## Background

A rental firm hires out packing lines to food and drink plants, for a few weeks or a whole season. It needs a four-axis palletizing robot arm that lifts cartons and trays from a conveyor and stacks them. The arms move from site to site, are hosed down, and are run by operators who are new to them. The controller stands in a separate cabinet with a 400 V supply and is not part of this job.

The maker is a foundry and machine shop. It can't grind gear teeth, and its fitters assemble by hand.

## Goals

- Carry 30 kg, with its centre up to 300 mm off the tool axis, out to 1.55 m from the column's axis.
- Set the tool face anywhere from 150 mm to 1.0 m above the floor at a radius of 1.25 m.
- Keep the load upright throughout.
- Swing 180° each way at 153°/s, and turn the load 300° each way at 342°/s.
- Come back to a taught point within 1 mm at full reach, from either side.
- After a run into any end of travel at full speed and load, need only small parts that a depot can renew.
- Know its position after three months without supply.
- Let a person at the arm release each joint by hand.

## Constraints

- 300 arms a year, at a works cost of at most €15,000 each.
- At most 420 kg, for the depot's hoist.
- IP67.
- Existing floor plates take three M16 bolts: two 210 mm behind the column's axis and 520 mm apart, with 35 mm guide bushes, and one 252 mm ahead of it.
- Tool face to ISO 9409-1-80-6-M8.
- At the wrist, the customer needs 23 cores for 50 V, 10 cores for 250 V and air through an 8 mm bore.

The designer's answer:

## What 30 kg at 1.55 m asks

1. **Load cases.** The load's centre can lie 420 mm ahead of the wrist pivot: 120 to the tool axis and 300 beyond it. That is 300 N × 0.42 m = 126 N m, which something must hold level. About the column, that load has 30 × 1.85² = 103 kg m² at full reach, and about 150 with the arm. At 153°/s (2.67 rad/s) an end stop must absorb ½ × 150 × 2.67² = 535 J.

2. **Arm lengths.** The shoulder lies 100 ahead of the column and 615 up. The arms measure 705 and 658 between pivots. With the elbow open to 155° they span 1,331, and 100 + 1,331 + 120 gives 1.551 m. An upper arm of 655 would miss the reach by 2 mm. Shorter arms would need a straighter elbow, where small tool moves ask for large joint speeds.

## Keeping the load upright without a motor

3. **Levelling by rods.** A fifth motor at the wrist could hold the load level, but it adds mass at the worst place and another drive to pay for. Two parallelograms do it instead: a rod from the frame to a triangular link at the elbow, and a second rod from the link to the wrist.

4. **Elbow driven from the shoulder.** A motor on the elbow would add 8.5 × 9.81 × 0.705 = 59 N m to the shoulder, before its gears. The shoulder has only 100 N m to spare. So the motor sits on the frame and works the upper arm through a 170 crank and a drive rod.

5. **Aluminium where it moves, iron where it is pulled hard.** Both arms, the link, the upper rod and the wrist housing are A356. The lower levelling rod is bent to pass the shoulder housing. With the arm leaning back its lever is 53 mm, so load and wrist pull 137 / 0.053 = 2.6 kN at rest, and an estimated 6.6 kN in hard motion. That bends the rod too much for cast aluminium, so it is ductile iron, as is the drive rod.

## One gear train, used three times

6. **Own spur gears.** Bought precision reducers have less play, but three large ones weigh heavily on the cost aim. Two spur stages, 187/14 and 98/12, give 109:1. The three large axes share gears, pinion shafts and motors, so each gear is made 900 times a year. A gear shop grinds the teeth.

| Axis | Needs at rest / speeding up in 0.25 s, N m | Rated / peak, N m | Motor, rpm |
|---|---|---|---|
| 1 column | 0 / 1,600 | 580 / 1,700 | 2,780 |
| 2 lower arm | 480 / 960 | 580 / 1,700 | 3,180 |
| 3 crank | 270 / 550 | 580 / 900 | 2,780 |
| 4 tool | 0 / 64 | 58 / 117 | 3,360 |

   The needs are estimates. For axis 2, about 63 kg beyond the elbow gives 63 × 9.81 × 0.705 = 436 N m, and the arm itself the rest. The 1.8 kW motors give 5.7 N m × 109 × 0.95 = 590 N m. Axis 3 is held to 900 N m, because its rod then pulls 900 / 0.072 = 12.5 kN on its bearings at the shortest lever.

7. **Little play.** Each mesh has 0.05 mm. The motors slide by 0.4 on their seats to set the first mesh. Pinion shafts are picked by tooth thickness for the second, whose centres are fixed.

8. **Tapered bearings in pairs.** The frame turns on a 32924 and a 32915 round a hollow post. An overturning moment of about 1 kN m, over some 110 mm between their load centres, loads them with about 9 kN. The arm and crank shafts each run in a 32920 in the frame and a 32008 in the gear cover.

9. **A bought reducer at the wrist.** Axis 4 uses a 59:1 cycloidal unit, 38 mm long below its mounting face. Its own moment bearing is to carry the load's 300 N × 0.3 m = 90 N m, and more in motion. That isn't shown yet: the unit's moment rating must cover it, or the tool needs a further bearing.

## Stops that can be hit

10. **Axis 1 needs a full turn.** A fixed stop would take its own width out of the 360°. Here a lug tips a loose pin to the end of a slot, which stops the arm 1° past each half turn. The soft 27 mm pin bends in a crash and is renewed.

11. **Axes 2 and 3 land on polyurethane.** A dog on the lower arm meets two lands on the frame, at an estimated 41 kN. Axis 3 has its dog inside the far gearbox. Two more buffers keep the arms from folding or opening too far against each other.

## Cables through a turning column

12. **Coil, not twist.** Twisting the 33 mm bundle by half a turn each way within the short column would strain its cores and hose. In the base it lies as a flat coil of 1,570 mm that winds on a drum, then rises in a tube that turns with the frame. It runs on inside both arms to a connection box at the wrist.

13. **One plate for the base's connections.** Sockets, air inlet and four brake buttons sit on a sloping plate at the base's back. Behind it, a board counts resolver turns, on a 17 Ah battery when the supply is off.

## Making

- **Sand castings:** base and gear covers in cast iron; frame, gearbox floor, crank, the two long rods, stop bracket and axis 3's dog in ductile iron; arms, link, upper rod and wrist housing in A356. At 300 a year patterns pay and dies don't. Walls get draft, and most machined faces get 2 to 3 mm of stock.
- **Gears:** 16MnCr5, turned, hobbed, case hardened and ground.
- **Arm and crank shafts, post and rod pins:** turned 42CrMo4, with ground seats.
- **Plates:** laser cut from mild steel, the rating plates from aluminium. Gaskets are cut from NBR sheet.
- **Boxes, lids and buffers:** milled from solid.
- **Bought:** motors, wrist reducer, bearings, seals, sockets and glands.

## Assembly and service

1. Fit the end stop to the base.
2. Mesh post and pinion shaft, set them into the gearbox floor together, lower the frame over them, and screw the post down from below.
3. Fit the column's motor.
4. Fit the near gear train, cover and motor. Screw on the lower arm from inside its foot.
5. Set the crank in the foot, then fit the far train.
6. Add the lower levelling rod, upper arm, drive rod and wrist, then the link with the upper rod on it.
7. Pull in the harness, with its dome, the cable tube and the drum, close the plates and fill with oil.

Each main motor comes off from outside by four M8 screws, the two side ones once their oil is drained. A side motor takes its brake with it, so the arm must hang in slings first. The rear plate draws out by 150 with its leads on, to reach battery and boards.

## Check against the brief

- **30 kg, 300 off axis, at 1.55 m:** reach met, at 1.551 m; torque met by estimate, 480 of 580 N m on axis 2. Strength is to be tested.
- **Heights at 1.25 m:** met, from the floor to 1.2 m.
- **Load upright:** met by the parallelograms, whose rods match the arms at 705 and 658.
- **Swing and tool speeds and ranges:** met by motors and stops (the column's at 181°, none on the tool), but the cable coil is to be tested at both ends of the swing. The main motors need up to 3,180 rpm of their 4,500, and the wrist motor 3,360 of its 5,000.
- **Return within 1 mm:** to be tested. Gear play alone is 0.05 × 1,551 / 122.5 = 0.63 mm, plus 0.10 from the first mesh. Bending must fit in the remaining 0.27.
- **Crash:** to be tested. Axis 4 has no stop, only the controller's limit. Past that its reducer turns on unharmed; only the leads and hose from the wrist to the tool can wind up and tear, and a depot can renew those. With the load fully offset, axis 1's pin must take 535 J. One of 24 mm would take 430; at 27 mm it takes 430 × (27/24)³ = 612 J at the same bend, and its slot is long enough for the arm's full 180°. The thicker pin pushes with an estimated 77 kN instead of 50, of which 66 act sideways. The lug, 60 long and 28 thick, then bears 66,000 × 24 / 7,840 = 202 MPa, where ductile iron yields at 250 or more; at 44 long it would bear 275. The bracket's walls beside the slot are 10.5 thick, where a 24 mm pin had 7, for 46% more force at the slot's edge; whether they hold is part of the test. The stop bracket's axle holes may stretch, and the bracket, on two M12 screws, is then renewed too. Axis 3's buffer can be reached only with the oil drained and the cover off. Whether a depot can do that is still to be asked of the rental firm; if not, the far cover needs a hatch.
- **Three months unpowered:** to be tested; the battery allows 17 Ah / 2,200 h = 7.7 mA.
- **Brake release:** met, also with a dead cabinet, when someone pinned by the arm could otherwise not be freed. A fused 24 V battery pack is kept with the arm, on a plug that fits the power socket. With the cabinet's main switch off, its plug is pulled and the pack's goes in, which feeds the four brake buttons. Arm and load must be propped or slung before a button is pressed, as axes 2 and 3 drop once released. The depot charges the pack before each hire.
- **420 kg:** met by estimate, at 340 to 370 kg.
- **IP67:** to be tested.
- **Floor bolts, tool face and wrist cores:** met, with two holes 210 behind the axis and 520 apart, seated for 35 mm bushes, and one 252 ahead; six M8 on an 80 mm circle; 23 cores to a 50 V socket and 10 to a 250 V one.
- **Air through 8 mm:** met; the hose has 8, and so have both its fittings. Ones that narrow to 7.5 would miss it by 0.5.
- **300 a year:** sand casting and shared gears suit it.
- **€15,000:** not costed; castings, gears and bought parts must be priced before release. Shared spur gears, sand castings and rod levelling serve it.

Two weak spots remain. At the 1,700 N m peak the output teeth bear about 1,560 MPa against an endurance of 1,500, so peaks must stay short; swinging a fully offset load up to speed in 0.25 s, at 1,600 N m, already brings about 1,510. The teeth's life under that many peaks must be worked out before release, or the drives held to 910 × (1,500/1,140)² = 1,575 N m. And the coil bends to 61.5 mm on its drum (45 + 33/2), so a first harness must run the full range before its length is fixed. That is 6.5 times the thickest cable's 9.5 mm; if the cable's maker asks for more, the drum must grow.

design.py (build123d, millimetres) builds the pieces and their assembly, and ends with product, the parts list, where each made piece names the folder of its shop programs. Part 1 of 4:

FILE: design.py
"""Four-axis packing robot, 30 kg at 1.55 m. The arm points to +x; the levelling linkage lies on the +y side."""
from collections import namedtuple
from contextlib import contextmanager
from functools import cache
from math import acos, asin, atan2, cos, degrees, hypot, pi, radians, sin, tan

from build123d import *


def polar(r, angle, centre=(0, 0)):
    return centre[0] + r * cos(radians(angle)), centre[1] + r * sin(radians(angle))


def circle_of(d, count, first=0, centre=(0, 0)):
    return [polar(d / 2, first + 360 * k / count, centre) for k in range(count)]


# ---- Axes and links
AXIS2 = (100, 615)
LOWER_ARM, UPPER_ARM, CRANK = 705, 658, 170
LINK_REAR, LINK_FRONT = polar(180, 135), polar(236, 36)
TOOL_OFFSET, TOOL_DROP = 120, 185
BEAM_RISE = 12.5  # the upper arm's pin line against its beam
POSE2, POSE3 = -26, -12.5
ELBOW = polar(LOWER_ARM, 90 - POSE2, AXIS2)
WRIST = polar(UPPER_ARM, -POSE3, ELBOW)
NOSE, TAIL = polar(UPPER_ARM, BEAM_RISE), polar(-CRANK, BEAM_RISE)

# ---- Gearing, alike on axes 1 to 3
# At 910 N m the output flanks bear 1140 MPa; case-hardened 16MnCr5 endures 1500.
FIRST_MODULE, MOTOR_TEETH, FIRST_TEETH = 1, 14, 187
MAIN_MODULE, PINION_TEETH, MAIN_TEETH = 2.5, 12, 98
# Of the backlash, run-out takes 0.019 and gears 15 K warmer than their housing 0.022. The output meshes lie at fixed, bored centres, and the pinion shafts
# are picked from classes of 0.01 in tooth thickness; each first mesh is set from outside, by sliding the motor on its flange.
# Weight holds axes 2 and 3 on one flank; axis 1 loses 0.6 at full reach when it reverses.
PRESSURE_ANGLE, SHIFT, BACKLASH, MOTOR_FLOAT = 25, 0.3, 0.05, 0.4
THINNING = BACKLASH / 2
FIRST_CENTRES = FIRST_MODULE * (MOTOR_TEETH + FIRST_TEETH) / 2
MAIN_CENTRES = MAIN_MODULE * (PINION_TEETH + MAIN_TEETH) / 2
SIDE_TRAIN = 246.5  # from axis 2 through the pinion shaft to the motor
SIDE_PINION = polar(MAIN_CENTRES, SIDE_TRAIN)
SIDE_MOTOR = polar(FIRST_CENTRES, SIDE_TRAIN, SIDE_PINION)
TURN_TRAIN = (198, 246)  # from axis 1 to its pinion shaft, and on to its motor
TURN_PINION = polar(MAIN_CENTRES, TURN_TRAIN[0])
TURN_MOTOR = polar(FIRST_CENTRES, TURN_TRAIN[1], TURN_PINION)
TURN_MOTOR_BOX = 205  # the way its connection box points

# Stations along the side trains, from the robot's middle; in the train of axis 1 they lie TURN_LIFT higher
TURN_LIFT = 148
SEAL_AT, BIG_BEARING_AT, SHOULDER, MAIN_FACE, WEB, FIRST_FACE = 96, 109, 134, (133, 173), (150, 162), (175, 191)
PINION_SHOULDER, HUB_AT, OUTER_BEARING_AT, ROTOR_NOSE, CROSS_PIN_AT, KEY_AT = 130, 174, 204, 193, 205, 189
WHEEL_BORE, WHEEL_CIRCLE, WHEEL_FLANGE, ARM_CIRCLE, CRANK_CIRCLE, PILOT = 82, 114, 134, 70, 64, 40
POST_FOOT, POST_CONE_AT, POST_SEAL_AT, POST_LOW_AT, POST_HIGH_AT, POST_TOP = 169, 177, 188, 205, 346, 383
POST_D, POST_BORE, POST_CIRCLE, GUIDE_SEAT_D, GUIDE_SEAT_TOP = 110, 60, 90, 66, 182

# ---- Bearings and lip seals (bore, outside, width), shims and gaskets
B32924, B32920, B32915, B32008, B32006, B32004, B30203 = (120, 165, 29), (100, 140, 25), (75, 105, 20), (40, 68, 19), (30, 55, 17), (20, 42, 15), (17, 40, 13.25)
B6018, B3206, B3204 = (90, 140, 24), (30, 62, 23.8), (20, 47, 20.6)
SHAFT_SEAL, NECK_SEAL, TOP_SEAL, ELBOW_SEAL, WRIST_SEAL = (95, 120, 8), (115, 140, 12), (75, 95, 10), (40, 55, 7), (30, 42, 6)
SHAFT_SHOULDER_D, NECK_SHOULDER_D, CAGE_ROOM = 131, 154, 5  # the abutments of the 32920 and the 32924, whose cages stand out behind their cups
SEAL_CONE, LARGE_CONE, SMALL_CONE = 20, 2.5, 1  # the angle and the depths of the cones that lead a shaft into its seal
SHIM = 0.5  # behind one cone of each tapered pair in the gearboxes; picked from 0.1 to 1 to set the preload
NILOS = 0.3
GASKET, GASKET_SET, LID_GASKET, LID_GASKET_SET = 2, 1.6, 1, 0.8  # NBR of 50 Shore A, free and squeezed

# ---- Base
SKIRT_R, BASE_FRONT, BASE_REAR, BASE_TOP, BASE_WALL = 250, 288, -438, 175, 8
REAR_FOOT, FRONT_FOOT, FOOT_R, FOOT_TOP = (-210, 260), (252, 0), 40, 52
BOX_UNDER, BOX_TOP, REAR_SLOPE = 20, 200, 15
PLATE_SEAT, LIP_TOP, RIB_UNDER, POST_SCREW_SEAT = 28, 46, 80, 145
STOP_R, STOP_SEAT, STOP_PLATE = 228, 142, 13

# ---- Frame: heights above the floor, and distances to each side of the middle
FLOOR_JOINT, DECK, SADDLE, COLLAR_TOP, NECK_UNDER = 240, 357, 375, 385, 180
BOSS_Y, CHEEK_Y, EAR_Y, COVER_JOINT, COVER_SEAT, MOTOR_Y, COVER_TOP = 93, 127, 170, 190, 204, 216, 239
CHAMBER_Y, CEILING = 137, 195
HOUSING_R, EAR_HOLE = 163, 30
ANCHOR_SEAT, ANCHOR_COLLAR = 132, (38, 4)  # the inner face of the boss on the far ear, and the collar that bears on it
MOTOR_SPIGOT, MOTOR_CIRCLE, MOTOR_FLANGE, MOTOR_LENGTH, MOTOR_BOX_AT, MOTOR_SOCKET_X = 95, 115, 14, 150, 124, 80

# ---- Arms and wrist: distances to each side of the middle
FOOT_Y, FOOT_INNER, FOOT_FAR, HEAD_Y, FORK_INNER, FORK_Y = 88, 70, 85, 60, 66, 90
FOOT_BEARING_AT, ELBOW_BEARING_AT, LINK_BEARING_AT, JOURNAL_D = FOOT_FAR - B6018[2], 34, 104, 46
# The dog of axis 2 is a wedge on the lower arm, in a polyurethane buffer that meets two lands on the frame's near cheek.
# A crash at full speed with 30 kg, 230 J, squeezes the buffer by 41% in 6 degrees, at 41 kN; the dog's root then bears 70 MPa
DOG_R, DOG_ANGLE, DOG_FLANK, DOG_Y, AXIS2_STOPS = (101, 155), 51, 9, 110, (-28.5, 85.5)
STOP_RIBS, RIB_HALF, LAND_Y, LAND_ROOT, LAND_DRAFT = (-67, 112), 17, 85, 140, 2
NOSE_INNER, NOSE_Y, LUG_Y, PIVOT_Y = 35, 55, 32, 60
PIVOT_SEAT, PIVOT_SCREWS = 32, circle_of(44, 4, 45)
WRIST_BEARING_AT, PIN_FOOT, PIN_COLLAR, PIN_SCREWS = 10, 30, (60, 4.5), circle_of(44, 4, 45)
EYE_R, EYE_WIDTH, EYE_LIP, PIN_GAP = 32, 32, 3, 6
TAIL_Y, CRANK_HUB_Y, HORN_Y, LINK_OUTER = 14, 86, 87, 157
DRIVE_ROD_Y, LEVEL_ROD_Y = TAIL_Y + PIN_GAP, HORN_Y + PIN_GAP
LINK_Y = LEVEL_ROD_Y + EYE_WIDTH + PIN_GAP
BUFFER_AT, BUFFER_WIDTH = (100, 492), 36
CUP_FLOOR, CUP_UNDER, REDUCER_CIRCLE, FLANGE_D, FLANGE_THICK = -95, -117, 113, 100, 30
BOX_X, BOX_Z, BOX_DEPTH = (95, 175), (-92, -2), 38
STOCK = 3  # on machined faces of castings
LEAD_IN = 0.8
SLIP, TIGHT, FIRM, PRESSED = -0.03, 0.01, 0.025, 0.05  # fits, on the diameter


# ---- Outlines and drafted bodies
Eye = namedtuple("Eye", "u v r")


def heading(a, b):
    return atan2(b.v - a.v, b.u - a.u) - asin((b.r - a.r) / hypot(b.u - a.u, b.v - a.v))


def outline(rows, inset=0):
    """A face of lines and tangent arcs, anticlockwise round Eye(u, v, r) circles (hollow if r < 0) and (u, v, r) rounded corners."""
    plain = [row if isinstance(row, Eye) else Eye(row[0], row[1], 0) for row in rows]
    eyes = []
    for k, row in enumerate(rows):
        if not isinstance(row, Eye):
            come = heading(plain[k - 1], plain[k])
            bend = (heading(plain[k], plain[(k + 1) % len(rows)]) - come + pi) % (2 * pi) - pi
            r = row[2] if bend > 0 else -row[2]
            row = Eye(row[0] - r * sin(come + bend / 2) / cos(bend / 2), row[1] + r * cos(come + bend / 2) / cos(bend / 2), r)
        eyes.append(Eye(row.u, row.v, row.r - inset))
    rim = lambda eye, t: (eye.u + eye.r * sin(t), eye.v - eye.r * cos(t))
    edges = []
    for k, eye in enumerate(eyes):
        after = eyes[(k + 1) % len(eyes)]
        come, go = heading(eyes[k - 1], eye), heading(eye, after)
        sweep = (go - come) % (2 * pi) if eye.r > 0 else -((come - go) % (2 * pi))
        if eye.r:
            edges.append(Edge.make_three_point_arc(rim(eye, come), rim(eye, come + sweep / 2), rim(eye, go)))
        edges.append(Edge.make_line(rim(eye, go), rim(after, go)))
    return Face(Wire(edges))


def both_sides(rows):
    """The rows of the half with v > 0, and their mirror image."""
    twice = rows[rows[0][1] == 0:len(rows) - (rows[-1][1] == 0)]
    return rows + [Eye(r.u, -r.v, r.r) if isinstance(r, Eye) else (r[0], -r[1], r[2]) for r in twice[::-1]]


def oblong(u0, u1, v0, v1, r):
    return [(u0, v0, r), (u1, v0, r), (u1, v1, r), (u0, v1, r)]


def square(side, r, angle, centre):
    return [(*polar(side / 2 ** 0.5, angle + 45 + 90 * k, centre), r) for k in range(4)]


def disc(r, centre=(0, 0)):
    return Pos(*centre) * Face(Wire.make_circle(r))


def slab(sketch, axis, start, end, draft_angle=0, edge=0):
    """A sketch (x, y along "z"; x, z along "y"; y, z along "x") extruded from start to end with draft, its far edge rounded."""
    plane, way = {"z": (Plane.XY, 1), "y": (Plane.XZ, -1), "x": (Plane.YZ, 1)}[axis]
    with BuildPart() as part:
        extrude(sketch, way * (end - start), dir=(0, 0, 1))
        if draft_angle:
            draft([f for f in part.faces() if abs(f.normal_at().Z) < 0.5], Plane.XY, draft_angle if way * (end - start) > 0 else -draft_angle)
        if edge:
            fillet(part.faces().sort_by(Axis.Z)[-1 if way * (end - start) > 0 else 0].edges(), edge)
    return plane.offset(way * start).location * part.solid()


def twin_slab(sketch, middle, half, draft_angle, edge=0):
    """A body along y, drafted to both sides of its parting."""
    return slab(sketch, "y", middle, middle + half, draft_angle, edge) + slab(sketch, "y", middle, middle - half, draft_angle, edge)


def turned(rows):
    """A closed profile of (r, z) or (r, z, corner radius), anticlockwise, revolved about z."""
    with BuildPart() as part:
        revolve(Plane.XZ * outline([(*row, 0)[:3] for row in rows]), Axis.Z)
    return part.solid()


def facing(side, y=0, centre=(0, 0)):
    """The place whose z axis points to that side (1: +y), y out from the middle."""
    return Pos(centre[0], side * y, centre[1]) * Rot(-90 * side, 0, 0)


def creases(solid, least=25):
    """The edges at which two faces meet at an angle."""
    faces = {}
    for face in solid.faces():
        for edge in face.edges():
            faces.setdefault(edge, []).append(face)
    return [e for e, f in faces.items() if len(f) == 2 and f[0].normal_at(e @ 0.5).get_angle(f[1].normal_at(e @ 0.5)) > least]


def on_skin(solid, start, way, x_dir):
    """The plane that lies on a cast face where a line from start meets it."""
    point, normal = min(solid.find_intersection_points(Axis(start, way)), key=lambda hit: (hit[0] - Vector(start)).length)
    return Plane(point, Vector(x_dir) - normal * normal.dot(Vector(x_dir)), normal).location


# ---- Machined features. Each has a place on the finished face, whose z axis points out of the metal.
Hole = namedtuple("Hole", "place d depth kind through pitch beyond sink", defaults=(0, 0, 0))
Seat = namedtuple("Seat", "place steps above cored", defaults=(STOCK + 1, 0))  # steps: (d, depth) or (d, depth, FIT)
Flat = namedtuple("Flat", "face out above band", defaults=(STOCK + 1, 0))
Groove = namedtuple("Groove", "place bore d width")
Channel = namedtuple("Channel", "place bore width depth")  # a ring groove in a face
Spigot = namedtuple("Spigot", "place d length around", defaults=(20,))
FIT, DOWEL_POSITION = "H7", 0.02
PITCH = {3: 0.5, 4: 0.7, 5: 0.8, 6: 1, 8: 1.25, 10: 1.5, 12: 1.75}
CLEARANCE = {3: 3.4, 4: 4.5, 5: 5.5, 6: 6.6, 8: 9, 10: 11, 12: 13.5}
DRILL_POINT = 140
FLIP = Rot(180, 0, 0)


def drilled(place, d, depth, through=True):
    return Hole(place, d, depth, "drill", through)


def tapped(place, d, depth, through=False, pitch=None, beyond=None):
    pitch = pitch or PITCH[d]
    return Hole(place, d, depth, "tap", through, pitch, beyond or round(2.5 * pitch, 1))


def reamed(place, d, depth, through=False):
    return Hole(place, d, depth, "ream", through, 0, 1.5)


def drill_size(hole):
    return round(hole.d - {"drill": 0, "tap": hole.pitch - 0.01, "ream": 0.2}[hole.kind], 1)


def flat_at(sketch, axis, level, way, above=STOCK + 1, band=0):
    plane = {"z": Plane.XY.offset(level), "y": Plane.XZ.offset(-level)}[axis]
    return Flat(plane * sketch, Vector(0, way, 0) if axis == "y" else Vector(0, 0, way), above, band)


def removed(cut):
    """The metal that a feature takes away."""
    if isinstance(cut, Flat):
        return Solid.extrude(cut.face, cut.out * cut.above)
    if isinstance(cut, Groove):
        return cut.place * Solid.make_cylinder(cut.d / 2, cut.width)
    if isinstance(cut, Channel):
        r = cut.bore / 2
        rows = [(r, 1), (r + cut.width, 1), (r + cut.width, -cut.depth), (r, -cut.depth)]
    elif isinstance(cut, Spigot):
        r = cut.d / 2
        rows = [(r - LEAD_IN - 1, 1), (r + cut.around, 1), (r + cut.around, -cut.length), (r, -cut.length), (r, -LEAD_IN)]
    elif isinstance(cut, Hole):
        r, core, end, mouth = cut.d / 2, drill_size(cut) / 2, cut.depth + cut.beyond, cut.sink / 2
        rows = [(0, 2), *([(mouth, 2), (mouth, 0), (r, r - mouth)] if mouth else [(r, 2)]), (r, -cut.depth - cut.through)]
        rows += [(0, -cut.depth - 1)] if cut.through else [(core, -cut.depth), (core, -end), (0, -end - core / tan(radians(DRILL_POINT / 2)))]
    else:
        rows, top = [(0, cut.above)], 0
        for d, depth, *fit in cut.steps:
            r, lead = d / 2, LEAD_IN * bool(fit)
            rows += [(r + lead, rows[-1][1]), *([(r + lead, -top), (r, -top - lead)] if fit else []), (r, -depth)]
            top = depth
        rows.append((0, -top))
    return cut.place * Solid.revolve(Face(Wire.make_polygon([(r, 0, z) for r, z in dict.fromkeys(rows)])), 360, Axis.Z)


def machine(cuts):
    """Cuts features from the part in hand: faces, then seats, spigots, grooves and holes."""
    for kind in (Flat, Seat, Spigot, Groove, Channel, Hole):
        if tools := [removed(cut) for cut in cuts if isinstance(cut, kind)]:
            add(tools, mode=Mode.SUBTRACT)


def spots(place, points):
    return [place * Pos(*point) for point in points]


def pair(place, pitch):
    return spots(place, [(-pitch / 2, 0), (pitch / 2, 0)])


def screws_and_dowels(circle):
    """Ten places on a circle: eight for screws, two for dowels."""
    points = circle_of(circle, 10)
    return [p for k, p in enumerate(points) if k % 5], points[::5]


def pin_seat(place, depth):
    """The face, the bore and the four threads for a rod's pin."""
    return [Seat(place, [(PIN_COLLAR[0] + 8, 0), (PIN_FOOT, depth, FIT)]), *[tapped(p, 6, 13, beyond=1.5) for p in spots(place, PIN_SCREWS)]]


# ---- Turned pieces: from start, steps (d, up to z) outside and inside; an inside step of d = 0 is solid; cones are (z, depth)
Turning = namedtuple("Turning", "start outside inside chamfer cones", defaults=((), 0.5, ()))


def contour(shape, inside=False):
    """The (r, z) points of a turned piece's outside or inside, with a chamfer on each proud corner."""
    steps, sign = (shape.inside, -1) if inside else (shape.outside, 1)
    points, z = [], shape.start
    for k, (d, end) in enumerate(steps):
        for at, other, way in ((z, k - 1, 1), (end, k + 1, -1)):
            proud = sign * (d - steps[other][0]) / 2 if 0 <= other < len(steps) else 9
            depth = length = min(shape.chamfer, proud) if d and proud > 0 else 0
            if depth and not inside and (cone := dict(shape.cones).get(at)):
                depth, length = cone, round(cone / tan(radians(SEAL_CONE)), 1)
            points += [(d / 2 - sign * depth, at), (d / 2, at + way * length)][::way]
        z = end
    return list(dict.fromkeys((round(r, 4), round(z, 4)) for r, z in points))


def half_section(shape):
    inside = contour(shape, True) if shape.inside else [(0, shape.start), (0, shape.outside[-1][1])]
    return Face(Wire.make_polygon([(r, 0, z) for r, z in contour(shape) + inside[::-1]]))


def tip_diameter(module, teeth, shift=0):
    return module * (teeth + 2 + 2 * shift)


def gear_outline(module, teeth, shift, over):
    """Involute teeth, the first on +x, running on past the tip circle by over."""
    pitch_r = module * teeth / 2
    base, tip, root = pitch_r * cos(radians(PRESSURE_ANGLE)), tip_diameter(module, teeth, shift) / 2 + over, pitch_r - module * (1.25 - shift)
    involute = lambda r: tan(acos(min(base / r, 1))) - acos(min(base / r, 1))
    half = lambda r: degrees((module * (pi / 2 + 2 * shift * tan(radians(PRESSURE_ANGLE))) - THINNING) / (2 * pitch_r) + involute(pitch_r) - involute(r))
    low, arcs = max(root, base), 2 if teeth < 40 else 1
    radii = [low + (tip - low) * k / (2 * arcs) for k in range(2 * arcs + 1)]
    edges = []
    for k in range(teeth):
        middle, gap = 360 * k / teeth, 360 * (k + 0.5) / teeth
        for side in (-1, 1):
            flank = [polar(r, middle + side * half(r)) for r in radii]
            edges += [Edge.make_three_point_arc(*flank[i:i + 3]) for i in range(0, 2 * arcs, 2)]
            if root < base:
                edges.append(Edge.make_line(polar(root, middle + side * half(root)), flank[0]))
        edges.append(Edge.make_three_point_arc(*(polar(tip, middle + side * half(tip)) for side in (-1, 0, 1))))
        edges.append(Edge.make_three_point_arc(*(polar(root, gap + side * (180 / teeth - half(root))) for side in (-1, 0, 1))))
    return Face(Wire(edges))


# ---- Base
BASE_PLAN = both_sides([Eye(0, 0, SKIRT_R), (-215, 216, 200), (BASE_REAR - 40, 224, 30)])
BASE_DECK = [(0, -20), (600, -20), (600, BOX_TOP), (342, BOX_TOP, 25), (292, 130, 40), (245, 133, 100), (110, 162, 0), (0, 162)]
BASE_FEET = both_sides([Eye(BASE_FRONT - 79, 0, 79), Eye(289, 116, -60), Eye(0, 0, SKIRT_R - 4), (-130, 264, 150), Eye(*REAR_FOOT, FOOT_R)])
BASE_CHAMBER = both_sides([Eye(152, 90, 40), Eye(0, 0, 216), (-200, 195, 200), (BASE_REAR + 26, 196, 22)])
FEET = [FRONT_FOOT, REAR_FOOT, (REAR_FOOT[0], -REAR_FOOT[1])]
REAR_SEAT = Plane((BASE_REAR + 86 * tan(radians(REAR_SLOPE)), 0, BOX_UNDER + 86), (0, -1, 0), (-cos(radians(REAR_SLOPE)), 0, sin(radians(REAR_SLOPE)))).offset(-STOCK).location
REAR_PLATE, REAR_WINDOW = oblong(-175, 175, -72, 72, 11), oblong(-155, 155, -52, 52, 11)
REAR_SCREWS = [(u, v) for u in (-165, -55, 55, 165) for v in (-62, 62)]
UNDER_SCREWS = [(x, side * y) for x, y in ((200, 48), *(polar(224, angle) for angle in (43, 70, 97)), (-130, 211), (-228, 203), (-324, 203), (-411, 195), (-420, 65)) for side in (1, -1)]
STOP_SCREWS, STOP_BOSS_UNDER = [(STOP_R - 18, side * 60) for side in (1, -1)], 102
BASE_PLUG = (15, 214, 134)
TRUNK_BOSS, BATTERY_BOSS, EARTH_BOSS = (-165, -145, 76), (-322, -140, 178), (-322, 150, 150)
FENCE, FENCE_UNDER = oblong(-296, -282, -95, 125, 6.5), 34  # it keeps the coil out of the room behind the connector plate
BASE_BOSSES, BASE_RIBS = [TRUNK_BOSS, BATTERY_BOSS, EARTH_BOSS], (0, 42, -42, 86, -86, 132, -132, 180)


def base_shell(inset):
    slope, rear = tan(radians(REAR_SLOPE)), BASE_REAR + 2.2 * inset
    with BuildPart() as part:
        add(slab(outline(BASE_PLAN, 1.25 * inset), "z", BOX_UNDER - 3 * inset, 220, 4))
        add(Pos(0, 0, -1.25 * inset) * turned(BASE_DECK), mode=Mode.INTERSECT)
        add(slab(outline([(rear - 40 * slope, BOX_UNDER - 40, 0), (300, -20, 0), (300, 220, 0), (rear + 200 * slope, 220, 0)]), "y", -300, 300), mode=Mode.INTERSECT)
        fillet([e for e in creases(part.solid()) if (e @ 0.5).Z > BOX_UNDER + 1], 14 - 0.8 * inset)
    return part.solid()


@cache
def base_skin():
    with BuildPart() as part:
        add(base_shell(0))
        add(slab(outline(BASE_FEET), "z", BOX_UNDER, FOOT_TOP, 2, 7) + slab(outline(BASE_FEET), "z", BOX_UNDER, 5, 2))
        add(Pos(BASE_FRONT - 83, 0) * Rot(0, 0, 180) * turned([(0, 42), (80, 42), (46, 116), (0, 116)]))
        add([slab(outline([Eye(-146, side * 200, 66), Eye(-62, side * 184, 66)]), "z", 44, 114, 36) for side in (1, -1)])
        add([Pos(*screw) * turned([(0, 122), (24, 122), (17, STOP_SEAT + STOCK), (0, STOP_SEAT + STOCK)]) for screw in STOP_SCREWS])
        add(turned([(0, 140), (135, 140), (135, 154), (106, 164, 8), (104, BASE_TOP + STOCK), (0, BASE_TOP + STOCK)]))
        add(slab(outline([Eye(FRONT_FOOT[0] - 4, 0, 34), (330, -48, 5), (330, 48, 5)], -4), "z", 170, FOOT_TOP + 1, 2, 8), mode=Mode.SUBTRACT)
        add([slab(disc(30, foot), "z", 8, -STOCK, 3) for foot in FEET])
        add([slab(disc(13, centre), "z", top - 30, top, 12, 4) for centre, top in (((-179, 81), 166), ((-214, -147), 156))])
        add(Pos(8, -158, 150) * Rot(12, 0, 0) * slab(outline(oblong(-30, 30, -22, 22, 6)), "z", -3, 5, 20, 1))  # the pad of the zero mark
    return part.solid()


@cache
def base_room():
    """The cable chamber. The harness winds and unwinds on its plate, under the ribs."""
    with BuildPart() as part:
        add(base_shell(BASE_WALL))
        add(slab(disc(520), "z", -20, LIP_TOP) - slab(outline(BASE_CHAMBER, -1), "z", -20, LIP_TOP, 1), mode=Mode.SUBTRACT)
        add(turned([(92, RIB_UNDER, 4), (104, RIB_UNDER, 4), (106, 170), (90, 170)]), mode=Mode.SUBTRACT)
        add([Rot(0, 0, angle) * slab(outline(oblong(94, 300, -9, 9, 8.5)), "z", 170, RIB_UNDER + 2, 1, 3) for angle in BASE_RIBS], mode=Mode.SUBTRACT)
        add(slab(outline([Eye(FRONT_FOOT[0] - 4, 0, 50), (330, -64, 5), (330, 64, 5)]), "z", -20, 170), mode=Mode.SUBTRACT)
        add([*[slab(disc(19, screw), "z", 150, STOP_BOSS_UNDER, 3) for screw in STOP_SCREWS], slab(disc(32, BASE_PLUG[:2]), "z", 150, 118, 3)], mode=Mode.SUBTRACT)
        add([slab(disc(70), "z", 170, POST_SCREW_SEAT - STOCK, 10), *[slab(disc(11, (x, y)), "z", z - STOCK, BOX_TOP, -2) for x, y, z in BASE_BOSSES]], mode=Mode.SUBTRACT)
        add(slab(outline(FENCE), "z", 170, FENCE_UNDER, 1, 3), mode=Mode.SUBTRACT)
        add(REAR_SEAT * slab(outline(REAR_WINDOW), "z", -25, 10))
    return part.solid()


REAR_FACE = Flat(REAR_SEAT * outline(oblong(-225, 225, -92, 96, 0)), REAR_SEAT.z_axis.direction)
BASE_CUTS = [
    *[Seat(Pos(*foot) * FLIP, [(66, 0)] + [(35, 8, FIT)] * (foot != FRONT_FOOT)) for foot in FEET],
    flat_at(outline(BASE_CHAMBER, -16), "z", PLATE_SEAT, -1, PLATE_SEAT - 4, 18),
    Seat(Pos(0, 0, POST_SCREW_SEAT) * FLIP, [(116, 0)]),
    *[tapped(Pos(*p, PLATE_SEAT) * FLIP, 6, 11) for p in UNDER_SCREWS],
    *[cut for p in BASE_BOSSES for cut in (Seat(Pos(*p) * FLIP, [(28, 0)]), tapped(Pos(*p) * FLIP, 6, 13))],
    Seat(Pos(0, 0, BASE_TOP), [(214, 0), (POST_D, BASE_TOP - POST_FOOT, FIT), (POST_BORE + 2, BASE_TOP - POST_SCREW_SEAT + 1)]),
    *[drilled(p, CLEARANCE[12], POST_FOOT - POST_SCREW_SEAT) for p in spots(Pos(0, 0, POST_FOOT), screws_and_dowels(POST_CIRCLE)[0])],
    *[reamed(p, 10, 13)._replace(beyond=0) for p in spots(Pos(0, 0, POST_FOOT), screws_and_dowels(POST_CIRCLE)[1])],
    *[cut for foot in FEET for cut in (Seat(Pos(*foot, FOOT_TOP - 2), [(38, 0)]), drilled(Pos(*foot, FOOT_TOP - 2), 18.5, FOOT_TOP - 2))],
    flat_at(outline(oblong(STOP_R - 37, STOP_R + 8, -82, 82, 12)), "z", STOP_SEAT, 1, 6), *[tapped(Pos(*p, STOP_SEAT), 12, 25) for p in STOP_SCREWS],
    Seat(Pos(*BASE_PLUG), [(52, 0), (20, 7, FIT)], 13),
    REAR_FACE,
    *[tapped(p, 6, 8.5, beyond=1.8) for p in spots(REAR_SEAT, REAR_SCREWS)],
]


def make_base():
    with BuildPart() as part:
        add(base_skin())
        add(base_room(), mode=Mode.SUBTRACT)
        machine(BASE_CUTS)
    return part.part


# ---- Frame, its floor and its covers. The joints are closed with flange sealant. Each chamber has a plug to fill it and one to drain it.
# Axes 2 and 3 are filled with gear oil to their plugs. Axis 1 takes 6 l, up to its first wheel; the two bearings above that are packed with grease, over Nilos rings.
COVER_PLAN = [Eye(0, 0, HOUSING_R), Eye(*SIDE_PINION, 122), Eye(*SIDE_MOTOR, 82), Eye(*SIDE_PINION, 122)]
CHEEK_PLAN = COVER_PLAN[:3] + [Eye(-5, -296, 45)]
MOTOR_WAIST = [Eye(*polar(128, SIDE_TRAIN + angle, SIDE_PINION), -26) for angle in (-38, 38)]  # it leaves a sealing land inside the two cover screws beside it
GEAR_CHAMBER = [Eye(0, 0, 133), Eye(*polar(162, SIDE_TRAIN - 50), -26), Eye(*SIDE_PINION, 100), MOTOR_WAIST[0],
                Eye(*SIDE_MOTOR, 50), MOTOR_WAIST[1], Eye(*SIDE_PINION, 100), Eye(*polar(162, SIDE_TRAIN + 50), -26)]
BODY_PLAN = [(160, 0, 500), (146, 154, 36), (-78, 154, 110), Eye(*TURN_PINION, 123), Eye(*TURN_MOTOR, 66), (-90, -154, 40), (146, -154, 36)]
BODY_WALL = 21
COVER_SCREWS = [polar(146, angle) for angle in (-36, -2, 32, 66, 100, 136, 170)] + [polar(111, SIDE_TRAIN + angle, SIDE_PINION) for angle in (-98, -45, 45, 98)] + [polar(68, SIDE_TRAIN, SIDE_MOTOR)]
COVER_DOWELS, COVER_TAPS_Y = [polar(146, -13), polar(146, 153)], 232
COVER_PLUG, COVER_PLUG_Y, FRAME_PLUG, FRAME_PLUG_Y, DRAIN_PLUG = polar(104, 149), 226, (118, 359), 166, (-92, 100)
FLOOR_SCREWS = [(147, 38), (147, -38), (129, 136), (129, -136), (45, 143), (45, -143), (-40, 141), (-40, -143), (-135, 95), (-105, -155)] + [polar(112, a, TURN_PINION) for a in (135, 190)] + [polar(55, a, TURN_MOTOR) for a in (200, 275)]
FLOOR_DOWELS = [(80, 143), polar(112, 175, TURN_PINION)]
FLOOR_SEAT, PINION_BOSS_TOP = FLOOR_JOINT - 11, 378
SIDE_LUG_Y, SIDE_LUG_Z, GAUGE_HOLE, GAUGE_PIN = 178, (251, 285), (-21, 268), (4, 168)
LUG_PLAN, LUG_UNDER = oblong(-STOP_R - 13, 47 - STOP_R, -14, 14, 5), 205  # the lug of axis 1
SIDE_DRAINS = [Pos(43, side * 169, 326) * FLIP for side in (1, -1)]
MOTOR_RING = (60, 2.5)  # the O-ring under a motor's spigot
MOTOR_SEAT = [(140, 0), (MOTOR_SPIGOT + 2 * MOTOR_FLOAT, 9.2, FIT), (MOTOR_RING[0] + 2 * MOTOR_RING[1], 11)]
INNER_CUP, OUTER_CUP = Pos(0, 0, PINION_SHOULDER - B30203[2]), Pos(0, 0, OUTER_BEARING_AT + B30203[2]) * FLIP
TOP_CUP = Pos(0, 0, NILOS) * OUTER_CUP
AT_AXIS2 = Pos(AXIS2[0], 0, AXIS2[1])
DOME_SCREWS = circle_of(112, 4, 45)
STOP_LAND = oblong(88, 160, -RIB_HALF, RIB_HALF, 6)
# The dog of axis 3 is screwed to its main wheel. Its buffer, of oil-proof polyurethane, meets two ribs in the far cover
AXIS3_STOPS, WHEEL_DOG_ANGLE, WHEEL_BUFFER_FACE, WHEEL_DOG_TOP = (-17.5, 119.5), 108, 30, 210
COVER_RIB_Y = (224, COVER_JOINT + 1)
COVER_RIB_FLANK = (WHEEL_DOG_TOP - COVER_RIB_Y[0]) * tan(radians(LAND_DRAFT))
COVER_RIB = [(43, COVER_RIB_FLANK, 3), (136, COVER_RIB_FLANK, 3), (136, 22, 3), (37, 22, 3)]


def motor_screws(centre, angle):
    return circle_of(MOTOR_CIRCLE, 4, angle + 45, centre)


def stop_rib(angle):
    return slab(outline([Eye(*polar(r, angle), RIB_HALF - 1) for r in (68, 142)]), "y", CHEEK_Y + 4, BOSS_Y + 2, 6, 4)


def cheek():
    """What stands on the +y side of the saddle, about axis 2: the flange, the lifting ear, the bearing bosses and the rib."""
    with BuildPart() as flange:
        loft([Plane.XZ.offset(-146) * outline(CHEEK_PLAN, -2), Plane.XZ.offset(-180) * outline(COVER_PLAN, -0.4)], ruled=True)
        add(slab(outline(COVER_PLAN, -0.4), "y", 180, COVER_JOINT + STOCK, 1.5))
        add(slab(outline([Eye(*LINK_REAR, 31), (-156, 40, 5), (-100, 40, 5), (-30, 100, 5), (-30, 157, 5)]), "y", EAR_Y, COVER_JOINT + STOCK, 1.5))
    return [flange.solid(),
            facing(1) * turned([(0, BOSS_Y), (76, BOSS_Y, 4), (79, 111, 8), (126, 118, 60), (148, CHEEK_Y + 2), (0, CHEEK_Y + 2)]),
            slab(outline([Eye(*polar(85, SIDE_TRAIN), 30), Eye(*SIDE_PINION, 40)]), "y", CHEEK_Y + 1, 106, 20, 5),
            stop_rib(STOP_RIBS[0])]


@cache
def frame_skin():
    with BuildPart() as part:
        add(AT_AXIS2 * slab(outline(CHEEK_PLAN, -2), "y", -146, 146))
        add(slab(outline(oblong(-CHEEK_Y, CHEEK_Y, SADDLE, 900, 20)), "x", -200, 400), mode=Mode.SUBTRACT)
        fillet([e for e in creases(part.solid()) if abs((e @ 0.5).Y) < CHEEK_Y + 1], 16)
        for body in cheek():
            add([AT_AXIS2 * body, AT_AXIS2 * body.mirror(Plane.XZ)])
        add([AT_AXIS2 * Rot(0, -angle, 0) * slab(outline(STOP_LAND), "y", -LAND_ROOT, -LAND_Y, LAND_DRAFT, 3) for angle in STOP_RIBS])
        add([AT_AXIS2 * stop_rib(STOP_RIBS[1]).mirror(Plane.XZ), AT_AXIS2 * slab(disc(27, LINK_REAR), "y", EAR_Y + 1, ANCHOR_SEAT - STOCK, 2, 3)])
        add(slab(outline(BODY_PLAN), "z", FLOOR_JOINT - STOCK, DECK, 1.5, 12))
        add(slab(outline(square(106, 14, TURN_MOTOR_BOX, TURN_MOTOR)), "z", DECK - 22, MOTOR_Y + TURN_LIFT + STOCK, 1.5))
        add([slab(disc(76), "z", DECK - 5, COLLAR_TOP + STOCK, 2, 12), slab(disc(32, TURN_PINION), "z", DECK - 5, PINION_BOSS_TOP, 5, 4)])
        add([slab(outline(oblong(-42, 28, *SIDE_LUG_Z, 6)), "y", side * 140, side * SIDE_LUG_Y, 2, 2) for side in (1, -1)])
        add(slab(disc(21, FRAME_PLUG), "y", 140, FRAME_PLUG_Y + STOCK, 3))
        add([drain * slab(disc(15), "z", -24, STOCK, 3) for drain in SIDE_DRAINS])
        add(slab(outline(oblong(-198.5, 250, 0, AXIS2[1] + HOUSING_R + 0.8, 0)), "x", -300, 300), mode=Mode.INTERSECT)  # flats to rest on in the mill
    return part.solid()


@cache
def frame_rooms():
    """The three oil chambers."""
    with BuildPart() as side:
        add(slab(outline(GEAR_CHAMBER), "y", COVER_JOINT + 8, CHAMBER_Y, 1.5, 5))
        add(facing(1) * turned([(0, SHOULDER - 2), (84, SHOULDER - 2), (89, 122, 4), (122, 126, 8), (129, 131, 4), (130, 150), (0, 150)]))
        add(slab(disc(51), "y", SHOULDER, BOSS_Y - 5, 1.5))
    with BuildPart() as low:
        add(slab(outline(BODY_PLAN, BODY_WALL), "z", FLOOR_JOINT - 8, CEILING + TURN_LIFT, 1.5, 6))
        add(slab(disc(40), "z", CEILING + TURN_LIFT - 1, COLLAR_TOP + 8, 1.5))
    return [AT_AXIS2 * side.solid(), AT_AXIS2 * side.solid().mirror(Plane.XZ), low.solid()]


TURN_SHAFT = Pos(*TURN_PINION, TURN_LIFT)


def cup_seat(floor, depth, above, face=56):
    """The blind seat of a pinion shaft's bearing."""
    return Seat(floor * Pos(0, 0, depth), [(face, 0), (B30203[1], depth, FIT), (33, depth + 3)], above)


@cache
def frame_clips():
    """The screws of the clips for the cables of motors 1, 2 and 3; each clip's x axis runs along its cable."""
    return [on_skin(frame_skin(), (-400, -30, 305), (1, 0, 0), (0, -0.3, -1)),
            on_skin(frame_skin(), (-300, -168, 410), (1, 0, 0), (0, -0.6, -0.8)),
            on_skin(frame_skin(), (-140, 300, 275), (0, -1, 0), (1, 0.8, -0.6))]


def frame_cuts():
    cuts = [flat_at(outline(BODY_PLAN, -30), "z", FLOOR_JOINT, -1, band=60),
            Seat(Pos(0, 0, POST_HIGH_AT - 1) * FLIP, [(116, 0), (B32915[1], B32915[2] + 1, FIT), (TOP_SEAL[1], B32915[2] + 3 + TOP_SEAL[2], FIT), (85, 45)], cored=76),
            cup_seat(TURN_SHAFT * TOP_CUP, 17, 7),
            *[tapped(Pos(*p, FLOOR_JOINT) * FLIP, 8, 17) for p in FLOOR_SCREWS],
            *[reamed(Pos(*p, FLOOR_JOINT) * FLIP, 8, 13) for p in FLOOR_DOWELS],
            drilled(Pos(FRAME_PLUG[0] - 5, 80, CEILING + TURN_LIFT) * FLIP, 10, FRAME_PLUG[1] - CEILING - TURN_LIFT, False),
            Seat(Pos(0, 0, COLLAR_TOP), [(143, 0)], cored=76),
            Seat(Pos(*TURN_MOTOR, MOTOR_Y + TURN_LIFT), MOTOR_SEAT), Seat(Pos(*TURN_MOTOR, CEILING + TURN_LIFT) * FLIP, [(50, 12)]),
            *[tapped(Pos(*p, MOTOR_Y + TURN_LIFT), 8, 13.5) for p in motor_screws(TURN_MOTOR, TURN_MOTOR_BOX)],
            *[tapped(Pos(*p, COLLAR_TOP), 6, 11) for p in DOME_SCREWS],
            Seat(facing(1, FRAME_PLUG_Y, FRAME_PLUG), [(44, 0)], 20), tapped(facing(1, FRAME_PLUG_Y, FRAME_PLUG), 16, 14, pitch=1.5, beyond=78),
            Seat(facing(1, SIDE_LUG_Y, GAUGE_HOLE), [(20, 12, FIT)], 1), *[tapped(place, 6, 12) for place in frame_clips()],
            drilled(Pos(*GAUGE_PIN, SIDE_LUG_Z[0]) * FLIP, 6, SIDE_LUG_Z[1] - SIDE_LUG_Z[0]),
            Groove(AT_AXIS2 * facing(1, ANCHOR_SEAT - STOCK - 1, LINK_REAR), EAR_HOLE, ANCHOR_COLLAR[0] + 2, STOCK + 1),
            *[cut for drain in SIDE_DRAINS for cut in (Seat(drain, [(29, 0)], 32), tapped(drain, 16, 13, pitch=1.5, beyond=40))]]
    for side in (1, -1):
        cuts += [flat_at(Pos(*AXIS2) * outline([Eye(*LINK_REAR, 31), Eye(*SIDE_PINION, 122), *COVER_PLAN[2:], COVER_PLAN[0]], -12), "y", side * COVER_JOINT, side, band=100),
                 Seat(AT_AXIS2 * facing(side, SHOULDER - 5), [(172, 0), (B32920[1], B32920[2] - 5, FIT), (SHAFT_SHOULDER_D, B32920[2] - 5 + CAGE_ROOM), (SHAFT_SEAL[1], SHOULDER - 5 - SEAL_AT, FIT), (108, 37)], cored=98),
                 cup_seat(AT_AXIS2 * facing(side, 0, SIDE_PINION) * INNER_CUP, 12, 10),
                 Seat(AT_AXIS2 * facing(side, COVER_JOINT, LINK_REAR), [(EAR_HOLE, COVER_JOINT - (ANCHOR_SEAT - STOCK if side > 0 else EAR_Y) + 1, FIT)], 1),
                 *[tapped(AT_AXIS2 * facing(side, COVER_JOINT, p), 10, 19) for p in COVER_SCREWS],
                 *[reamed(AT_AXIS2 * facing(side, COVER_JOINT, p), 8, 13) for p in COVER_DOWELS]]
    return cuts


def make_frame():
    with BuildPart() as part:
        add(frame_skin())
        add(frame_rooms(), mode=Mode.SUBTRACT)
        machine(frame_cuts())
    return part.part


def floor_room():
    return slab(disc(62), "z", FLOOR_JOINT + STOCK, NECK_UNDER - 8, 1.5) + slab(disc(79), "z", FLOOR_JOINT + STOCK, POST_LOW_AT + STOCK, 1.5, 3)


@cache
def floor_skin():
    with BuildPart() as part:
        add(slab(outline(BODY_PLAN), "z", FLOOR_JOINT + STOCK, FLOOR_JOINT - 13, 2, 3))
        add(turned([(0, NECK_UNDER), (115, NECK_UNDER, 5), (118, FLOOR_JOINT - 16, 6), (128, FLOOR_JOINT - 10), (0, FLOOR_JOINT - 10)]))
        add(slab(outline([Eye(-200, 8, 32), Eye(-200, -30, 32), Eye(-100, -8, 56)]), "z", FLOOR_SEAT, FLOOR_SEAT - 8, 20, 2))
        add(slab(outline(LUG_PLAN), "z", FLOOR_SEAT + 1, LUG_UNDER, 2))
        add(slab(disc(35, TURN_PINION), "z", FLOOR_JOINT, PINION_SHOULDER + TURN_LIFT + 1, 3))
    return part.solid()


FLOOR_CUTS = [
    flat_at(outline(BODY_PLAN, -14) - disc(36, TURN_PINION), "z", FLOOR_JOINT, 1),
    Seat(Pos(0, 0, FLOOR_JOINT), [(B32924[1], FLOOR_JOINT - POST_LOW_AT, FIT), (NECK_SHOULDER_D, FLOOR_JOINT - POST_LOW_AT + CAGE_ROOM), (NECK_SEAL[1], FLOOR_JOINT - POST_SEAL_AT, FIT)], 1, 118),
    Seat(Pos(0, 0, NECK_UNDER) * FLIP, [(128, POST_SEAL_AT - NECK_UNDER + 1)], 1, 118),
    cup_seat(TURN_SHAFT * INNER_CUP, 12, 5, 72),
    *[drilled(Pos(*p, FLOOR_JOINT), CLEARANCE[8], 13) for p in FLOOR_SCREWS],
    *[reamed(Pos(*p, FLOOR_JOINT), 8, 13, True) for p in FLOOR_DOWELS],
    *[Seat(Pos(*p, FLOOR_SEAT) * FLIP, [(24, 0)], 9) for p in FLOOR_SCREWS],
    Seat(Pos(*DRAIN_PLUG, FLOOR_SEAT) * FLIP, [(26, 0)]), tapped(Pos(*DRAIN_PLUG, FLOOR_SEAT) * FLIP, 16, 11, True, 1.5),
]


def make_gearbox_floor():
    with BuildPart() as part:
        add(floor_skin())
        add(floor_room(), mode=Mode.SUBTRACT)
        machine(FLOOR_CUTS)
    return part.part


def cover_rib(stop, way):
    """It lies beyond the buffer's face, anticlockwise (1) or clockwise (-1) of it, and its drafted flank meets the buffer's top edge."""
    plan = [(u, way * v, r) for u, v, r in COVER_RIB[::way]]
    return Rot(0, stop - WHEEL_DOG_ANGLE - way * WHEEL_BUFFER_FACE, 0) * slab(outline(plan), "y", *COVER_RIB_Y, LAND_DRAFT, 1.5)


@cache
def cover_room(side):
    with BuildPart() as room:
        add(slab(outline(GEAR_CHAMBER), "y", COVER_JOINT - STOCK, CEILING, 3, 3))
        add(facing(1) * turned([(0, CEILING - 2), (124, CEILING - 2), (116, 213, 10), (66, 221, 8), (47, 221, 5), (45, 200, 3), (0, 200)]))
        if side > 0:
            add([cover_rib(stop, way) for stop, way in zip(AXIS3_STOPS, (1, -1))], mode=Mode.SUBTRACT)
            fillet([e for e in creases(room.solid()) if (e @ 0.5).Y > WHEEL_DOG_TOP + 3], 3)
        add(slab(disc(35, SIDE_PINION), "y", 230, CEILING + 1, 3), mode=Mode.SUBTRACT)
    return room.solid() if side > 0 else room.solid().mirror(Plane.XZ)


@cache
def cover_skin(side):
    with BuildPart() as part:
        add(slab(outline(COVER_PLAN), "y", COVER_JOINT - STOCK, 208, 2, 7))
        add(facing(1) * turned([(0, 204), (156, 204), (128, 224, 60), (70, 235), (0, 235)]))
        add(slab(disc(66), "y", 225, COVER_TOP, 4, 2))
        add(slab(disc(31, SIDE_PINION), "y", 205, 229, 5, 4))
        add(slab(outline([Eye(*SIDE_PINION, 37), Eye(*polar(45, SIDE_TRAIN, SIDE_PINION), 32)]), "y", 205, MOTOR_Y - 2, 30, 3))
        add(slab(disc(20, polar(92, -15)), "y", 220, 238, 5, 2))
        add(slab(outline(square(108, 16, SIDE_TRAIN, SIDE_MOTOR)), "y", 205, MOTOR_Y + STOCK, 3))
    return part.solid() if side > 0 else part.solid().mirror(Plane.XZ)


def cover_cuts(side):
    inward = lambda y, centre=(0, 0): facing(side, y, centre) * FLIP
    return [flat_at(outline(COVER_PLAN, -14), "y", side * COVER_JOINT, -side, band=62),
            Seat(inward(203), [(80, 0), (B32008[1], OUTER_BEARING_AT + B32008[2] - 203, FIT), (58, 23)]),
            cup_seat(facing(side, 0, SIDE_PINION) * OUTER_CUP, 17, 7),
            *[drilled(inward(COVER_JOINT, p), CLEARANCE[10], 24) for p in COVER_SCREWS],
            *[reamed(inward(COVER_JOINT, p), 8, 24, True) for p in COVER_DOWELS],
            Seat(facing(side, MOTOR_Y, SIDE_MOTOR), [*MOTOR_SEAT, (50, 22)]),
            *[tapped(facing(side, MOTOR_Y, p), 8, 13.5) for p in motor_screws(SIDE_MOTOR, SIDE_TRAIN)],
            *[Seat(facing(side, COVER_SEAT, p), [(d, 0)], 20) for points, d in ((COVER_SCREWS, 27), (COVER_DOWELS[1:], 22)) for p in points if p != COVER_SCREWS[1]],
            flat_at(outline([Eye(*COVER_SCREWS[1], 13.5), Eye(*COVER_DOWELS[0], 13.5)]), "y", side * COVER_SEAT, side, 20),
            Seat(facing(side, COVER_PLUG_Y, COVER_PLUG), [(28, 0)], 7), tapped(facing(side, COVER_PLUG_Y, COVER_PLUG), 16, 13, True, 1.5),
            *[cut for p in circle_of(154, 3, 66) for cut in (Seat(facing(side, COVER_TAPS_Y, p), [(14, 0)]), tapped(facing(side, COVER_TAPS_Y, p), 8, 7, beyond=2))]]


def make_gear_cover(side):
    with BuildPart() as part:
        add(cover_skin(side))
        add(cover_room(side), mode=Mode.SUBTRACT)
        machine(cover_cuts(side))
    return part.part


def make_near_cover():
    return make_gear_cover(-1)


def make_far_cover():
    return make_gear_cover(1)

# ---- Lower arm: z runs from axis 2 to the elbow
LOWER_SIDE = [Eye(0, 0, 72), (112, -66, 70), (143, 50, 150), (126, 470, 300), (110, 535, 150), Eye(0, LOWER_ARM, 50), (2, 640, 30), (-10, 545, 80), (-23, 505, 60), (-27, 110, 60)]
HEAD, DOG = (0, LOWER_ARM), polar(sum(DOG_R) / 2, DOG_ANGLE)
DOG_AT, DOG_PLAN = Rot(0, -DOG_ANGLE, 0), both_sides([(r, r * tan(radians(DOG_FLANK)), 9) for r in DOG_R[::-1]])
# The pad that stops the drive rod stands in a pocket in the arm's back, with room to bulge. A crash at full speed with 30 kg, 90 J,
# squeezes it by 14 at 17 kN, which leaves 8 over its screws and puts 210 MPa on the rod
ROD_PAD_SIZE, ROD_PAD_FLOOR, ROD_PAD_Z, PAD_BULGE, PAD_PITCH = (104, 60, 30), -7, 466, 5, 30
ROD_PAD_AT = Plane((ROD_PAD_FLOOR, 0, ROD_PAD_Z), (0, 1, 0), (-1, 0, 0)).location
LOWER_BRACKET = (62, 420)
BRACKET_PITCH, BRACKET_HEIGHT = 26, 22
BRACKET_SPOT = (13, 1)  # the spot face under each of its screws


def pad_plan(length, width):
    return oblong(-length / 2, length / 2, -width / 2, width / 2, 4)


def bracket_cuts(wall):
    """The holes for a cable bracket's screws in a cast wall, and their spot faces."""
    return [cut for p in pair(wall, BRACKET_PITCH) for cut in (drilled(p, CLEARANCE[6], 8), Seat(p, [BRACKET_SPOT], 1))]


def lower_arm_body(inset):
    with BuildPart() as part:
        add(twin_slab(outline(LOWER_SIDE, inset), 0, 90, 6))
        add(slab(outline([(inset - 82, -100, 0), (82 - inset, -100, 0), (59 - inset, 780, 0), (inset - 59, 780, 0)]), "x", -100, 200), mode=Mode.INTERSECT)
        fillet(creases(part.solid()), 13 - inset)
    return part.solid()


@cache
def lower_arm_skin():
    with BuildPart() as part:
        add(lower_arm_body(0))
        add(DOG_AT * slab(outline(DOG_PLAN, -1), "y", -FOOT_INNER, -DOG_Y, 1.5, 2))
        fillet(creases(part.solid()), 8)
        add(slab(disc(83), "y", 0, -FOOT_Y - STOCK, 1.5) + slab(disc(83), "y", 0, FOOT_FAR + STOCK, 1.5))
        add(twin_slab(disc(36, HEAD), 0, HEAD_Y + STOCK, 1.5))
    return part.solid()


@cache
def lower_arm_rooms():
    """The hollow, with its ways out (the foot's front and back, the cable slot, the far bore), the closed barrel between the elbow's bearings, and the pad's pocket."""
    with BuildPart() as part:
        add(lower_arm_body(8))
        add([slab(outline(oblong(-62, 56, -110, 140, 18)), "x", -110, 30), slab(outline(oblong(-55, 55, -105, 62, 18)), "x", 0, 170)])
        add(slab(outline([Eye(0, 585, 24), Eye(0, 672, 36)]), "x", 28, 135))
        add([slab(disc(60), "y", -85, STOCK - FOOT_INNER, 5), slab(disc(82), "y", 90, 56, 2), ROD_PAD_AT * slab(outline(pad_plan(*ROD_PAD_SIZE[:2]), -PAD_BULGE - 14), "z", 25, -13, 8, 8)], mode=Mode.SUBTRACT)
        add(DOG_AT * slab(outline([Eye(95, 0, 46), Eye(128, 0, 60)]), "y", -85, -57, 25, 6), mode=Mode.SUBTRACT)
        add([slab(disc(r, centre), "y", side * 75, side * y, 3) for side in (1, -1) for r, centre, y in ((46, HEAD, 28), (13, BUFFER_AT, 41))], mode=Mode.SUBTRACT)
        add(twin_slab(disc(30, HEAD), 0, 40, 1.5), mode=Mode.SUBTRACT)
        add(slab(disc(63.5), "y", 50, 115, 1))
    return [part.solid(), twin_slab(disc(21, HEAD), 0, 90, 1.5), ROD_PAD_AT * slab(outline(pad_plan(*ROD_PAD_SIZE[:2]), -PAD_BULGE - 1), "z", 20, 0, 3, 4)]


@cache
def lower_arm_bracket():
    """The outside of the wall at the cable bracket."""
    return on_skin(lower_arm_skin(), (LOWER_BRACKET[0], 200, LOWER_BRACKET[1]), (0, -1, 0), (0, 0, 1))


def lower_arm_cuts():
    screws, dowels = screws_and_dowels(ARM_CIRCLE)
    hub = facing(1, -FOOT_INNER)  # its pilot is bored in one holding with the seat of the foot's bearing
    return [Seat(facing(-1, FOOT_Y), [(166, 0), (PILOT + 2, 1)]), Seat(hub, [(91, 0), (PILOT, FOOT_Y - FOOT_INNER, FIT)]),
            *[drilled(p, CLEARANCE[12], 21) for p in spots(facing(-1, FOOT_Y), screws)], *[reamed(p, 10, 21, True) for p in spots(facing(-1, FOOT_Y), dowels)],
            Seat(facing(1, FOOT_FAR), [(166, 0), (B6018[1] - PRESSED, B6018[2], FIT), (132, 30)], cored=120),
            *[Seat(facing(side, HEAD_Y, HEAD), [(76, 0), (B32006[1] - FIRM, HEAD_Y - ELBOW_BEARING_AT, FIT), (46, 32)], cored=36) for side in (1, -1)],
            *[tapped(facing(side, 66, BUFFER_AT), 8, 17) for side in (1, -1)],
            *[tapped(p, 5, 8.5, beyond=1.5) for p in pair(ROD_PAD_AT, PAD_PITCH)], *bracket_cuts(lower_arm_bracket())]


def make_lower_arm():
    with BuildPart() as part:
        add(lower_arm_skin())
        add(lower_arm_rooms(), mode=Mode.SUBTRACT)
        machine(lower_arm_cuts())
    return part.part


# ---- Upper arm: x runs along its beam, from the elbow
UPPER_SIDE = [Eye(0, 0, 45), (66, -6, 30), (100, 62, 70), (230, 82, 400), Eye(*NOSE, 39), (330, 180, 900), (-32, 160, 25), (-76, 70, 30)]
UPPER_ROOM = [(-62, 68, 10), (110, 71, 50), (230, 89, 400), (620, 109, 9), (620, 173, 9), (330, 173, 900), (-25, 152, 18)]
UPPER_PLAN = both_sides([(720, 47, 0), (400, 50, 900), (260, 57, 500), (60, 86, 200), (-120, 86, 0)])
TAIL_SIDE = [Eye(*TAIL, 33), (-118, 8, 40), (-50, 44, 8), (-40, 128, 8), (-92, 70, 50), (-166, 62, 12), (-160, 8, 40)]
TAIL_LUG = facing(1, TAIL_Y, TAIL)
UPPER_FLOOR, GROMMET_Y = 6.92, 45.5
TAIL_BEAM = [(-90, 58, 3), (-20, 58, 10), (-20, 125, 20), (-50, 170, 3)]  # it carries the tail's moment across to both side walls
FORK_SLOT = [(-125, -75, 12), (160, -75, 12), (126, 100, 20), (-30, 100, 15), (-56, 48, 20), (-125, -10, 12)]
WINDOWS = [[Eye(x0, z0, 17), Eye(x1, z1, 17)] for x0, z0, x1, z1 in ((36, 112, 122, 116), (244, 127, 338, 130), (492, 135, 522, 136))]


@cache
def upper_arm_skin():
    with BuildPart() as part:
        add(twin_slab(outline(UPPER_SIDE), 0, 95, 2))
        add(slab(outline(UPPER_PLAN), "z", -100, 250), mode=Mode.INTERSECT)
        fillet(creases(part.solid()), 11)
        add([twin_slab(disc(40), 0, FORK_Y + STOCK, 1.5), twin_slab(disc(30, NOSE), 0, NOSE_Y + STOCK, 1.5)])
        add([slab(outline([Eye(*NOSE, 33), Eye(NOSE[0] - 52, NOSE[1] - 2, 22)]), "y", side * 44, side * (NOSE_Y - 2), 25, 2) for side in (1, -1)])
        add([upper_arm_tail(), twin_slab(outline(oblong(NOSE[0] - 72, NOSE[0] - 54, 175, 184, 3)), 0, 24, 2, 1.5)])
        fillet([e for e in creases(part.solid()) if (e @ 0.5).X < 0 and abs((e @ 0.5).Y) < FORK_INNER], 8)
    return part.solid()


def upper_arm_tail():
    return slab(outline(TAIL_SIDE), "y", 0, -40, 2, 5) + slab(outline(TAIL_SIDE), "y", 0, TAIL_Y + 2, 2, 5)


@cache
def upper_arm_room():
    """The hollow, with its ways out: both forks and the windows."""
    with BuildPart() as part:
        add(twin_slab(outline(UPPER_ROOM), 0, 95, 2))
        add(slab(outline([(x, y - 7 * (1 if y > 0 else -1), r) for x, y, r in UPPER_PLAN]), "z", -100, 250), mode=Mode.INTERSECT)
        fillet(creases(part.solid()), 4)
        add(twin_slab(outline(FORK_SLOT), 0, FORK_INNER, 1.5, 6))
        add(twin_slab(outline(oblong(NOSE[0] - 48, NOSE[0] + 70, 75, 210, 10)), 0, NOSE_INNER, 1.5, 6))
        add([twin_slab(outline(window, -2), 0, 105, 1.5) for window in WINDOWS])
        add([upper_arm_tail(), slab(outline(TAIL_BEAM), "y", -95, 95)], mode=Mode.SUBTRACT)
    return part.solid()


@cache
def upper_arm_places():
    """The middle of the tail's pad, and the underside at the cable bracket."""
    skin = upper_arm_skin()
    return on_skin(skin, (-134, -18, 200), (0, 0, -1), (1, 0, 0)), on_skin(skin, (375, 12, 0), (0, 0, 1), (1, 0, 0))


def upper_arm_cuts():
    pad, bracket = upper_arm_places()
    return [*[Seat(facing(side, FORK_Y), [(82, 0), (JOURNAL_D, FORK_Y - FORK_INNER + 1, FIT)]) for side in (1, -1)],
            *[Seat(facing(side, NOSE_Y, NOSE), [(62, 0), (PIVOT_SEAT, NOSE_Y - NOSE_INNER + 1, FIT)]) for side in (1, -1)],
            *[tapped(p, 4, 12.5) for p in spots(facing(-1, NOSE_Y, NOSE), PIVOT_SCREWS)],
            *pin_seat(TAIL_LUG, 29),
            flat_at(outline([Eye(452, 110, 4.5), Eye(474, 111, 4.5)]), "y", -40, -1, 11),
            *[tapped(p, 5, 10) for p in pair(pad, PAD_PITCH)], *bracket_cuts(bracket)]


def make_upper_arm():
    with BuildPart() as part:
        add(upper_arm_skin())
        add(upper_arm_room(), mode=Mode.SUBTRACT)
        machine(upper_arm_cuts())
    return part.part


# ---- Crank, rods and link
CRANK_SIDE = [Eye(0, 0, 55), (-75, 27, 120), Eye(-CRANK, 0, 30), (-75, -27, 120)]
DRIVE_ROD_SIDE = [Eye(0, 0, EYE_R - 1), (-9, 48, 25), (-9, 143, 200), (11, 250, 200), (18, 460, 120), (1, 525, 50), (1, 568, 25), (32, 598, 12), (33, 650, 60), Eye(0, LOWER_ARM, EYE_R - 1), (-35, 650, 300), (-33, 535, 120), (-14, 462, 120), (-14, 252, 200), (-36, 150, 200)]
LEVEL_ROD_SIDE = [Eye(0, 0, EYE_R - 1), (-4, 56, 40), (-45, 140, 110), (-2, 590, 400), (13, 664, 20), Eye(0, LOWER_ARM, EYE_R - 1), (-20, 662, 20), (-79, 135, 140), (-31, 36, 15)]
UPPER_ROD_SIDE = both_sides([Eye(UPPER_ARM, 0, EYE_R - 1), (UPPER_ARM - 44, 16, 25), (44, 16, 25), Eye(0, 0, EYE_R - 1)])
Rod = namedtuple("Rod", "side thickness eyes holes lands", defaults=((), ()))  # eyes: the middle, and the side that the bearing goes in from
DRIVE_ROD = Rod(DRIVE_ROD_SIDE, 30, [((0, 0), 1), (HEAD, 1)], [tapped(facing(1, EYE_WIDTH, (3, z)), 6, 10) for z in (603, 640)], [oblong(-5, 30, 596, 662, 8)])
LEVEL_ROD = Rod(LEVEL_ROD_SIDE, 24, [((0, 0), -1), (HEAD, -1)])
UPPER_ROD = Rod(UPPER_ROD_SIDE, 20, [((0, 0), -1), ((UPPER_ARM, 0), 1)])
LINK_SIDE = [Eye(0, 0, 42), (104, 88, 110), Eye(*LINK_FRONT, 30), Eye(*LINK_REAR, 30), (-62, 50, 120)]
LINK_WINDOW = [Eye(8, 74, 14), Eye(66, 114, 12), Eye(-28, 110, 13)]
LINK_PLAN = [(-170, 120, 0), (230, 120, 0), (230, LINK_OUTER - 8, 0), (125, LINK_OUTER, 0), (-70, LINK_OUTER, 0), (-170, LINK_OUTER - 8, 0)]
LINK_PARTING, LINK_LUGS = LINK_Y - 2, [facing(1, LINK_Y, pivot) * FLIP for pivot in (LINK_REAR, LINK_FRONT)]
CIRCLIP_GROOVE, LINK_GROOVE = (B3204[1], 49.5, 1.85), (B3206[1], 65, 2.15)  # DIN 472
HUB_RING, HUB_RING_SEAT = (12, 2), 1.5  # the O-rings that keep the oil in the crank shaft's screw holes


def crank_room():
    return slab(disc(30), "y", -15, 40, 8, 8)


@cache
def crank_skin():
    with BuildPart() as part:
        add(slab(outline(CRANK_SIDE), "y", 0, TAIL_Y + 2, 2, 4) + slab(outline(CRANK_SIDE), "y", 0, -15, 2, 4))
        add(slab(disc(50), "y", 2, CRANK_HUB_Y + STOCK, 1.5))
    return part.solid()


CRANK_HUB, CRANK_LUG = facing(1, CRANK_HUB_Y), facing(1, TAIL_Y, (-CRANK, 0))
CRANK_JOURNAL = Spigot(CRANK_HUB, B6018[0] + SLIP, 30)  # the foot's bearing floats on it
